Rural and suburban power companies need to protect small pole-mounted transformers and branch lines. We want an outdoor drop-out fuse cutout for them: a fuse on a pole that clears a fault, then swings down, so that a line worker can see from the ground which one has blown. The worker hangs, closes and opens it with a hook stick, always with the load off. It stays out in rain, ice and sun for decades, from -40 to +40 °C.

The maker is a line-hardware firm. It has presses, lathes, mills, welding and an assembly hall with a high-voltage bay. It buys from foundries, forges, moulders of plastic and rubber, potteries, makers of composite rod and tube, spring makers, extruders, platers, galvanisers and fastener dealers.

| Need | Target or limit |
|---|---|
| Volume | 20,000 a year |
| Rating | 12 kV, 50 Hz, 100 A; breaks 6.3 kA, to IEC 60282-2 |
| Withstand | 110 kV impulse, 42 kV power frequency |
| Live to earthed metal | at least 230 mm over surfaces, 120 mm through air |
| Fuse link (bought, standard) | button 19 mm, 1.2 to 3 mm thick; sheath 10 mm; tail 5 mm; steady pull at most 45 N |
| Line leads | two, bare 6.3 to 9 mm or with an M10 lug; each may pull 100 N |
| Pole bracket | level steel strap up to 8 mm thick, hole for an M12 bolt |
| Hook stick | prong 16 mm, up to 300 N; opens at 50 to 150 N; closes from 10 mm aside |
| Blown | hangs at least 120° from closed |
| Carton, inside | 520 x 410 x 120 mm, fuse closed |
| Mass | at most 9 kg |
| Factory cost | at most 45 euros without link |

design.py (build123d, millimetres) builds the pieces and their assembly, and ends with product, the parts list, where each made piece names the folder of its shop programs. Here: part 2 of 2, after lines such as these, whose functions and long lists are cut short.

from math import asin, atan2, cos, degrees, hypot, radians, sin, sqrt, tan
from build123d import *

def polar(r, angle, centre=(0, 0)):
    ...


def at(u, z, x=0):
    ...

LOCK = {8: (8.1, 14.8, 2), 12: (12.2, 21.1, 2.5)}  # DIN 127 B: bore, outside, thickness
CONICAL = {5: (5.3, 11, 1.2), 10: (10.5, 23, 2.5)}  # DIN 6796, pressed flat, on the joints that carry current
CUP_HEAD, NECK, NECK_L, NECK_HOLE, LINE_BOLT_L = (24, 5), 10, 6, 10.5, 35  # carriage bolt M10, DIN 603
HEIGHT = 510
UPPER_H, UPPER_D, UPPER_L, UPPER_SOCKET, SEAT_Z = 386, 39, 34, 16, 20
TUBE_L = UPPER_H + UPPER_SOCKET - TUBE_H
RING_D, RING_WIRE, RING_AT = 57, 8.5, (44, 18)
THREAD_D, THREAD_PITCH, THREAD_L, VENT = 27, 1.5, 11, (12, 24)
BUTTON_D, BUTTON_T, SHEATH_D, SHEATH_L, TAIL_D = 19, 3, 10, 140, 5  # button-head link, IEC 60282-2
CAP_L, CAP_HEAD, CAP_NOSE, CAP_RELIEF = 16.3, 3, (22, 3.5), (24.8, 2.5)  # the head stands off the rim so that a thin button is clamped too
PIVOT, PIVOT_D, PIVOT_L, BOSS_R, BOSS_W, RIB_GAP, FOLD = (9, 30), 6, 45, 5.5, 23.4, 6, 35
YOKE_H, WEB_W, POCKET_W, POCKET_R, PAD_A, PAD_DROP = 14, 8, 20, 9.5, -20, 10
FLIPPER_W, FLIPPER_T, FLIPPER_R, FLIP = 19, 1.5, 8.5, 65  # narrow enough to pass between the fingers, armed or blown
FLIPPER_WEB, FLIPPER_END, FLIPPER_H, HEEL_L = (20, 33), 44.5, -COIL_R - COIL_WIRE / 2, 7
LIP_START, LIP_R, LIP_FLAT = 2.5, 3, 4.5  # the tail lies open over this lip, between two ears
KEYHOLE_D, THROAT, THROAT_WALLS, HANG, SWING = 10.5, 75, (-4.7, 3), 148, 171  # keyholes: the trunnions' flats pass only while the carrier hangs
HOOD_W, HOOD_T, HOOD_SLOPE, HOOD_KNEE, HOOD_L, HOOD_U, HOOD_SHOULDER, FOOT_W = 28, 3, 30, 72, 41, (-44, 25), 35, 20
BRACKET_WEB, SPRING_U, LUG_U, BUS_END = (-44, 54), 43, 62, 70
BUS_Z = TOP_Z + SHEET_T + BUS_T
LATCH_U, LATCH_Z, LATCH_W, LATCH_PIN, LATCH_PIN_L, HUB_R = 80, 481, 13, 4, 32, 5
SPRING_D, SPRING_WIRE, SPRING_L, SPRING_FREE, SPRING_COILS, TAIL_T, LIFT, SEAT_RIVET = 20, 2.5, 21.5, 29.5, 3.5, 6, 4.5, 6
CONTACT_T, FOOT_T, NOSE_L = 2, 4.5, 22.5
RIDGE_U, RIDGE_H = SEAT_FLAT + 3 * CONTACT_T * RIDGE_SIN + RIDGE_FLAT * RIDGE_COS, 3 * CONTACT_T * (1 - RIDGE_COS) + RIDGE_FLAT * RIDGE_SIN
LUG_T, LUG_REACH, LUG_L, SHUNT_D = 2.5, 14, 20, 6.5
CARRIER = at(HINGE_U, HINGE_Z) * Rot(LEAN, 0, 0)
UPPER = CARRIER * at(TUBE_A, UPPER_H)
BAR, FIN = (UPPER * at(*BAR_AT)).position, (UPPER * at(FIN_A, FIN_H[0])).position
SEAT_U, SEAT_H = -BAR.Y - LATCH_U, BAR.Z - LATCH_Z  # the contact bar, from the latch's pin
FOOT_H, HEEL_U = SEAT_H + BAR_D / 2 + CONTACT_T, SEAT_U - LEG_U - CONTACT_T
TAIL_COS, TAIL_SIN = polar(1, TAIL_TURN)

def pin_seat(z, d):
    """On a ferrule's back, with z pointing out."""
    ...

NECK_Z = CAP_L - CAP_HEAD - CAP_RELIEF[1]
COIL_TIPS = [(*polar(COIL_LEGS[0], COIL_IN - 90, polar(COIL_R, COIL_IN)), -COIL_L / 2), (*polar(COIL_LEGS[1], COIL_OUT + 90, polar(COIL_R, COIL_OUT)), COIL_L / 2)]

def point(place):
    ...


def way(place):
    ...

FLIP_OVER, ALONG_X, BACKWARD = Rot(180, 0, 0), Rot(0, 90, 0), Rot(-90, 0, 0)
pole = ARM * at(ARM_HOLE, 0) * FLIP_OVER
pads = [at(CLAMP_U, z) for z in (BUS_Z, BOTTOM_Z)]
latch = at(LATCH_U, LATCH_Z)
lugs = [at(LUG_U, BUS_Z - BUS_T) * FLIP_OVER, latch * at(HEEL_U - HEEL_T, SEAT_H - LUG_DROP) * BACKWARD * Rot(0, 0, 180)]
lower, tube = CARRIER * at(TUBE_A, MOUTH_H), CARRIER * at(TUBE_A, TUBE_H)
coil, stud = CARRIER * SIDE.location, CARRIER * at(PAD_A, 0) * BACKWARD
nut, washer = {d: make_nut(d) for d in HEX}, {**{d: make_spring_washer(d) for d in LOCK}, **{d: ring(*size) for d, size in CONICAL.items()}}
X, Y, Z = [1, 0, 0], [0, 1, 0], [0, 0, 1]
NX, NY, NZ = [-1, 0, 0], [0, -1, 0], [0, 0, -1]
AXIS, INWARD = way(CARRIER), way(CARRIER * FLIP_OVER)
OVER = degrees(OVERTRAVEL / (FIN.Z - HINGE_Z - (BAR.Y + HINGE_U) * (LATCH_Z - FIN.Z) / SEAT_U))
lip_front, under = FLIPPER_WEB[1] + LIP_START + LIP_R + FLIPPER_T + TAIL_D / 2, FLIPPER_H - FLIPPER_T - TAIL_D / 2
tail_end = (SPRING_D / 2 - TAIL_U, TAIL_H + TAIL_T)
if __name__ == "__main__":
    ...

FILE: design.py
    DROP = degrees(asin((HEIGHT - HOOD_T - LATCH_Z) / hypot(*tail_end)) - atan2(tail_end[1], tail_end[0]))
    ZINC, STAINLESS = "zinc steel", "stainless steel"

    def made(name, material, finish, **more):
        return {name: {"folder": name.lower().replace(" ", "_"), "material": material, "finish": finish, **more}}

    def put(copies, side, travel=40):
        return {"put": copies if isinstance(copies, list) else [copies], "from": side, "travel": travel}

    def pair(name):
        return [name + "-1", name + "-2"]

    def thread(d, pitch, start, end, male=False):
        return [{"male": male, "d": d, "pitch": pitch, "from": point(at(*start)), "to": point(at(*end))}]

    product = {
        "name": "Drop-out fuse cutout, 12 kV 100 A",
        "yearly": 20000,
        "pieces": {
            **made("Insulator", "porcelain", "#6b350f glaze"),
            **made("Upper insert", "mild steel S235", ZINC),
            **made("Lower insert", "mild steel S235", ZINC),
            **made("Cement", "cement", "grey cement"),
            **made("Band liner", "rubber EPDM", "black rubber"),
            **made("Band", "mild steel S235", ZINC),
            **made("Saddle", "mild steel S235", ZINC),
            **made("Mounting arm", "structural steel S355", ZINC),
            **made("Upper bracket", "mild steel S235", ZINC),
            **made("Hood", "mild steel S235", ZINC),
            **made("Hinge bracket", "structural steel S355", ZINC),
            **made("Hinge plate", "mild steel S235", ZINC),
            **made("Bumper", "rubber EPDM", "#8a8a88 rubber"),  # 70 Shore A
            **made("Upper terminal", "copper ETP", "tin"),  # all copper strip half hard
            **made("Lower terminal", "copper ETP", "tin"),
            **made("Line clamp", "brass CW617N", "tin"),
            **made("Latch", "brass CC754S", "tin", threads=thread(3, 0.5, (SEAT_U + RIDGE_U, FOOT_H + FOOT_T), (SEAT_U + RIDGE_U, FOOT_H))),
            **made("Latch spring", "stainless steel 304", STAINLESS),
            **made("Upper contact", "copper ETP", "silver"),  # contact grease here, on the fingers and in the line clamps
            **made("Arcing horn", "stainless spring steel 301", STAINLESS),
            **made("Lower contact", "phosphor bronze", "silver"),
            **made("Backing spring", "stainless spring steel 301", STAINLESS),
            **made("Fuse tube", "filament-wound GRP", "#a0841c paint"),
            **made("Arc liner", "insulation winding", "grey plastic"),
            **made("Upper ferrule", "brass CC754S", "brass", threads=thread(THREAD_D, THREAD_PITCH, (0, UPPER_L), (0, UPPER_L - THREAD_L))),
            **made("Cap", "brass C360", "brass", threads=thread(THREAD_D, THREAD_PITCH, (0, CAP_NOSE[1]), (0, NECK_Z), male=True)),
            **made("Lower ferrule", "brass CC754S", "brass"),
            **made("Toggle", "brass CC754S", "brass", threads=thread(6, 1, (PAD_A, 0), (-POCKET_R, 0))),
            **made("Trunnion shaft", "brass C260", "brass"),
            **made("Flipper", "stainless steel 304", STAINLESS),
            **made("Flipper spring", "stainless spring steel 301", STAINLESS),
            "Fuse link": {"bought": "button-head expulsion fuse link, IEC 60282-2 type K, 12 kV 100 A", "material": "copper", "finish": "tin", "grams": 85},
            "Shunt lug": {"bought": "tubular cable lug 25 mm2 M5, angled 90 degrees", "material": "copper", "finish": "tin", "grams": 12},
            "Line bolt": {"bought": "carriage bolt M10 x 35, DIN 603, stainless", "material": "stainless steel 304", "finish": STAINLESS, "grams": 31,
                          "threads": thread(10, 1.5, (0, -LINE_BOLT_L), (0, -NECK_L - 3), male=True)},
            "Ferrule pin": {"bought": "grooved pin 3 x 8, round head, stainless, ISO 8746", "material": "stainless steel 304", "finish": STAINLESS, "grams": 0.6},
            "Latch pin": {"bought": "grooved pin 4 x 32, centre third grooved, stainless, ISO 8742", "material": "stainless steel 304", "finish": STAINLESS, "grams": 3.1},
            "Toggle pin": {"bought": "grooved pin 6 x 45, centre third grooved, stainless, ISO 8742", "material": "stainless steel 304", "finish": STAINLESS, "grams": 9.9},
            "Tail nut": {"bought": "flange nut M6, DIN 6923, brass", "material": "brass", "finish": "brass", "grams": 3.5, "threads": thread(6, 1, (0, 0), (0, 6))},
            "Tail end": {"bought": "tinned copper tail of the fuse link, 16 mm2, one turn round its stud", "material": "copper", "finish": "tin", "grams": 5},  # part of the link and changed with it
            "Tail stud": {"bought": "ROD M6x25", "material": "brass", "finish": "brass"},
            **{name: {"bought": size, "material": "stainless steel 304", "finish": STAINLESS} for name, size in {
                "Backing screw": "ISO4017 M3x16", "Lug bolt": "ISO4017 M5x16", "Contact bolt": "ISO4017 M5x20",
                "Bolt M8": "ISO4017 M8x20", "Hinge bolt": "ISO4017 M8x30", "Ear bolt": "ISO4017 M8x30", "Mounting bolt": "ISO4017 M12x30", **{f"Nut M{d}": f"ISO4032 M{d}" for d in (3, *washer)}}.items()},
            **{f"Spring washer M{d}": {"bought": f"spring lock washer M{d}, DIN 127 B, stainless", "material": "stainless steel 304", "finish": STAINLESS} for d in LOCK},
            **{f"Spring washer M{d}": {"bought": f"conical spring washer M{d}, DIN 6796, stainless", "material": "stainless steel 304", "finish": STAINLESS} for d in CONICAL},
            "Seat rivet": {"bought": "RIVET 6x5", "material": "copper", "finish": "tin"},
            "Contact rivet": {"bought": "RIVET 4x6", "material": "copper", "finish": "tin"},
        },
        "bodies": {
            "frame": ["Insulator-1"],
            "latch": ["Latch-1", "Latch pin-1", "Upper contact-1", "Backing screw-1", "Arcing horn-1", "Nut M3-1", "Shunt lug-2", "Contact bolt-1", "Spring washer M5-2", "Nut M5-2"],
            "toggle": ["Toggle-1", "Toggle pin-1", "Trunnion shaft-1", "Flipper spring-1", "Tail stud-1", "Tail end-1", "Tail nut-1"],
            "tube": ["Fuse tube-1", "Arc liner-1", "Upper ferrule-1", "Lower ferrule-1", *pair("Ferrule pin"), "Fuse link-1", "Cap-1"],
            "flipper": ["Flipper-1"],
        },
        "joins": [
            ["Cement-1", "Insulator-1", "glue"], ["Cement-1", "Upper insert-1", "glue"], ["Cement-2", "Insulator-1", "glue"], ["Cement-2", "Lower insert-1", "glue"],
            ["Band-1", "Band liner-1", "clamp"], ["Saddle-1", "Band liner-1", "clamp"], ["Bumper-1", "Lower terminal-1", "snap"],
            ["Mounting arm-1", "Saddle-1", "weld"],  # MAG fillets along both cheeks
            ["Latch pin-1", "Latch-1", "press"], ["Toggle pin-1", "Toggle-1", "press"], ["Trunnion shaft-1", "Toggle-1", "press"],
            ["Arc liner-1", "Fuse tube-1", "glue"], ["Upper ferrule-1", "Fuse tube-1", "glue"], ["Lower ferrule-1", "Fuse tube-1", "glue"],
            ["Ferrule pin-1", "Lower ferrule-1", "press"], ["Ferrule pin-2", "Upper ferrule-1", "press"],
            ["Tail stud-1", "Toggle-1", "glue"],  # thread locker, so that the nut comes off and the stud stays
        ],
        "joints": [
            # Caught only when closed; open, the carrier falls, hangs by its weight and only then lifts out of its keyholes
            {"name": "swing", "type": "hinge", "on": "frame", "moves": "toggle", "at": point(CARRIER), "axis": X, "range": [-OVER, SWING], "holds_by": ["Upper contact-1", "Upper ferrule-1"]},
            # The link's tail holds the flipper against its spring until the link melts
            {"name": "flip", "type": "hinge", "on": "toggle", "moves": "flipper", "at": point(CARRIER), "axis": X, "range": [0, FLIP], "holds_by": "load"},
            # The flipper's web before the tooth holds the toggle straight; freed, it folds from the closed place as it swings
            {"name": "fold", "type": "hinge", "on": "toggle", "moves": "tube", "at": point(CARRIER * at(*PIVOT)), "axis": NX, "range": [0, FOLD], "after": {"flip": FLIP, "swing": 45}, "holds_by": "load"},
            {"name": "latch", "type": "hinge", "on": "frame", "moves": "latch", "at": point(latch), "axis": NX, "range": [-DROP, LIFT]},
        ],
        "stops": [
            {"joint": "swing", "at": -OVER, "between": ["Upper ferrule-1", "Latch-1"]}, {"joint": "swing", "at": SWING, "between": ["Lower ferrule-1", "Bumper-1"]},
            {"joint": "flip", "at": 0, "between": ["Flipper-1", "Lower ferrule-1"]}, {"joint": "flip", "at": FLIP, "between": ["Flipper-1", "Toggle-1"]},
            {"joint": "fold", "at": 0, "between": ["Lower ferrule-1", "Toggle-1"]}, {"joint": "fold", "at": FOLD, "between": ["Lower ferrule-1", "Toggle-1"]},
            {"joint": "latch", "at": -DROP, "between": ["Latch-1", "Hood-1"]}, {"joint": "latch", "at": LIFT, "between": ["Latch-1", "Seat rivet-1"]},
        ],
        "followers": [{"joint": "latch", "between": ["Upper contact-1", "Upper ferrule-1"], "toward": -1}],
        "springs": [
            {"copy": "Latch spring-1", "from": ["frame", point(at(SPRING_U, BUS_Z))], "to": ["latch", point(at(SPRING_U, BUS_Z + SPRING_L))]},
            {"copy": "Flipper spring-1", "from": ["toggle", point(coil * Pos(COIL_TIPS[0]))], "to": ["flipper", point(coil * Pos(COIL_TIPS[1]))]},
        ],
        "cables": [
            {"d": SHUNT_D, "finish": "copper", "through": [  # shunt, braid of 25 mm2
                ["frame", point(lugs[0] * Pos(0, LUG_REACH, LUG_L - 4)), NZ], ["frame", point(at(LUG_U + 2 * LUG_REACH, BAR.Z)), NY], ["latch", point(lugs[1] * Pos(0, LUG_REACH, LUG_L - 4)), NY]]},
            {"d": TAIL_D, "finish": "tin", "through": [  # the link's tail: down the tube, over the flipper's lip, round the stud
                ["tube", point(UPPER * Pos(0, 0, SEAT_Z - SHEATH_L)), INWARD], ["tube", point(lower), INWARD], ["flipper", point(CARRIER * at(lip_front, FLIPPER_H + LIP_R)), INWARD],
                ["flipper", point(CARRIER * at(FLIPPER_WEB[1] + LIP_START, under)), way(stud)], ["toggle", point(CARRIER * at(PAD_A + 4, -PAD_DROP - TAIL_D / 2)), way(stud)],
                ["toggle", point(stud * Pos(5.5, 0, TAIL_D / 2)), AXIS]]},
        ],
        "order": [
            {"put": ["Insulator-1"]},
            put("Upper insert-1", Z), {"put": ["Cement-1"], "in_place": "poured"}, put("Lower insert-1", NZ), {"put": ["Cement-2"], "in_place": "poured"},
            {"put": ["Band liner-1"], "in_place": "wound"},
            {"group": "mount", "steps": [{"put": ["Saddle-1"]}, put("Mounting arm-1", Y)]}, put("@mount", Y, 60), put("Band-1", [TAIL_SIN, -TAIL_COS, 0], 130),
            {"put": ["Bolt M8-3"], "path": [[-22, 0, 0], [0, 0, -30]]}, put("Spring washer M8-6", X), put("Nut M8-2", X),
            put("Ear bolt-1", NY), put("Spring washer M8-5", Y), put("Nut M8-1", Y),
            put("Mounting bolt-1", way(pole * FLIP_OVER)), put("Spring washer M12-1", way(pole)), put("Nut M12-1", way(pole)),
            {"group": "lower contacts", "steps": [{"put": ["Lower terminal-1"]}, put("Lower contact-1", NZ, 90), put("Backing spring-1", NZ, 90), put(pair("Contact rivet"), Z)]},
            put("Hinge plate-1", NZ), put("@lower contacts", NY, 160), put("Hinge bracket-1", NZ, 70), put("Hinge plate-2", NZ),
            put(["Spring washer M8-3", "Spring washer M8-4"], NZ), put(pair("Hinge bolt"), NZ), put("Bumper-1", NZ),
            {"group": "carrier", "steps": [
                {"put": ["Fuse tube-1"]}, put("Arc liner-1", AXIS, TUBE_L + 10), put("Lower ferrule-1", INWARD), put("Upper ferrule-1", AXIS),
                put(pair("Ferrule pin"), way(lower * pin_seat(0, 0)), 20),
                {"group": "toggle", "steps": [{"put": ["Toggle-1"]}, put("Tail stud-1", way(stud)), put("Flipper spring-1", INWARD), put("Flipper-1", INWARD), put("Trunnion shaft-1", X, 50)]},
                put("@toggle", INWARD, 70), put("Toggle pin-1", X, 50), put("Fuse link-1", AXIS, SHEATH_L + 40), put("Cap-1", AXIS), put("Tail end-1", way(stud)), put("Tail nut-1", way(stud))]},
            {"put": ["@carrier"], "turn": {"at": point(CARRIER), "axis": X, "angle": HANG}, "path": [point(at(*polar(13.5, THROAT))), [0, -100, 0]]},
            {"group": "head", "steps": [
                {"put": ["Upper bracket-1"]}, put("Upper terminal-1", Z), put("Seat rivet-1", Z),
                put("Lug bolt-1", Z), put("Shunt lug-1", NZ), put("Spring washer M5-1", NZ), put("Nut M5-1", NZ), put("Latch spring-1", Z),
                {"group": "latch", "steps": [
                    {"put": ["Latch-1"]}, put("Upper contact-1", NY), put("Contact bolt-1", NY), put("Shunt lug-2", Y), put("Spring washer M5-2", Y), put("Nut M5-2", Y),
                    put("Arcing horn-1", Z), put("Nut M3-1", Z), put("Backing screw-1", Z)]},
                put("@latch", Z, 130), put("Latch pin-1", X)]},
            {"put": ["@head"], "path": [[0, 0, 12], [0, 18, 0], [0, 0, 100]]}, put("Hood-1", Z), put(pair("Spring washer M8"), Z), put(pair("Bolt M8"), Z),
            put(pair("Line bolt"), NZ), put(pair("Line clamp"), Z), put(["Line clamp-3", "Line clamp-4"], Z), put(pair("Spring washer M10"), Z, 30), put(pair("Nut M10"), Z, 30),
        ],
        "show": [
            {"move": {"flip": FLIP}, "seconds": 0.7}, {"move": {"swing": FOLD - 2, "fold": FOLD}, "seconds": 0.9}, {"move": {"swing": 165, "fold": 3}, "seconds": 1.5},
            {"move": {"fold": 0}, "seconds": 0.5}, {"move": {"flip": 0}, "seconds": 0.7}, {"move": {"swing": 0}, "seconds": 1.7},
        ],
        "stands": False,
        "mounted": ["Mounting arm-1"],
        "spec": {
            "volts": 12000, "amps": 100, "hz": 50, "ka": 6.3, "bil_kv": 110, "watts_lost": 20, "cooling": "AN", "size": [102, 373, HEIGHT], "grams": 8500,
            "mates": [["Line bolt-1", "stud M10"], ["Line bolt-2", "stud M10"], ["Mounting bolt-1", "stud M12"]],
            "loads": [{"on": "Upper ferrule-1", "newtons": 300, "way": NZ, "at": point(UPPER * at(*RING_AT))},  # the hook stick
                      {"on": "Upper terminal-1", "newtons": 100, "way": Z, "at": point(pads[0])}, {"on": "Lower terminal-1", "newtons": 100, "way": NZ, "at": point(pads[1])}],  # the line's leads
            "swap": {"pull": [0, -1, 0], "grip": "Upper ferrule-1", "release": "latch", "live": True, "tools": True},  # by hook stick, with the load off
        },
    }
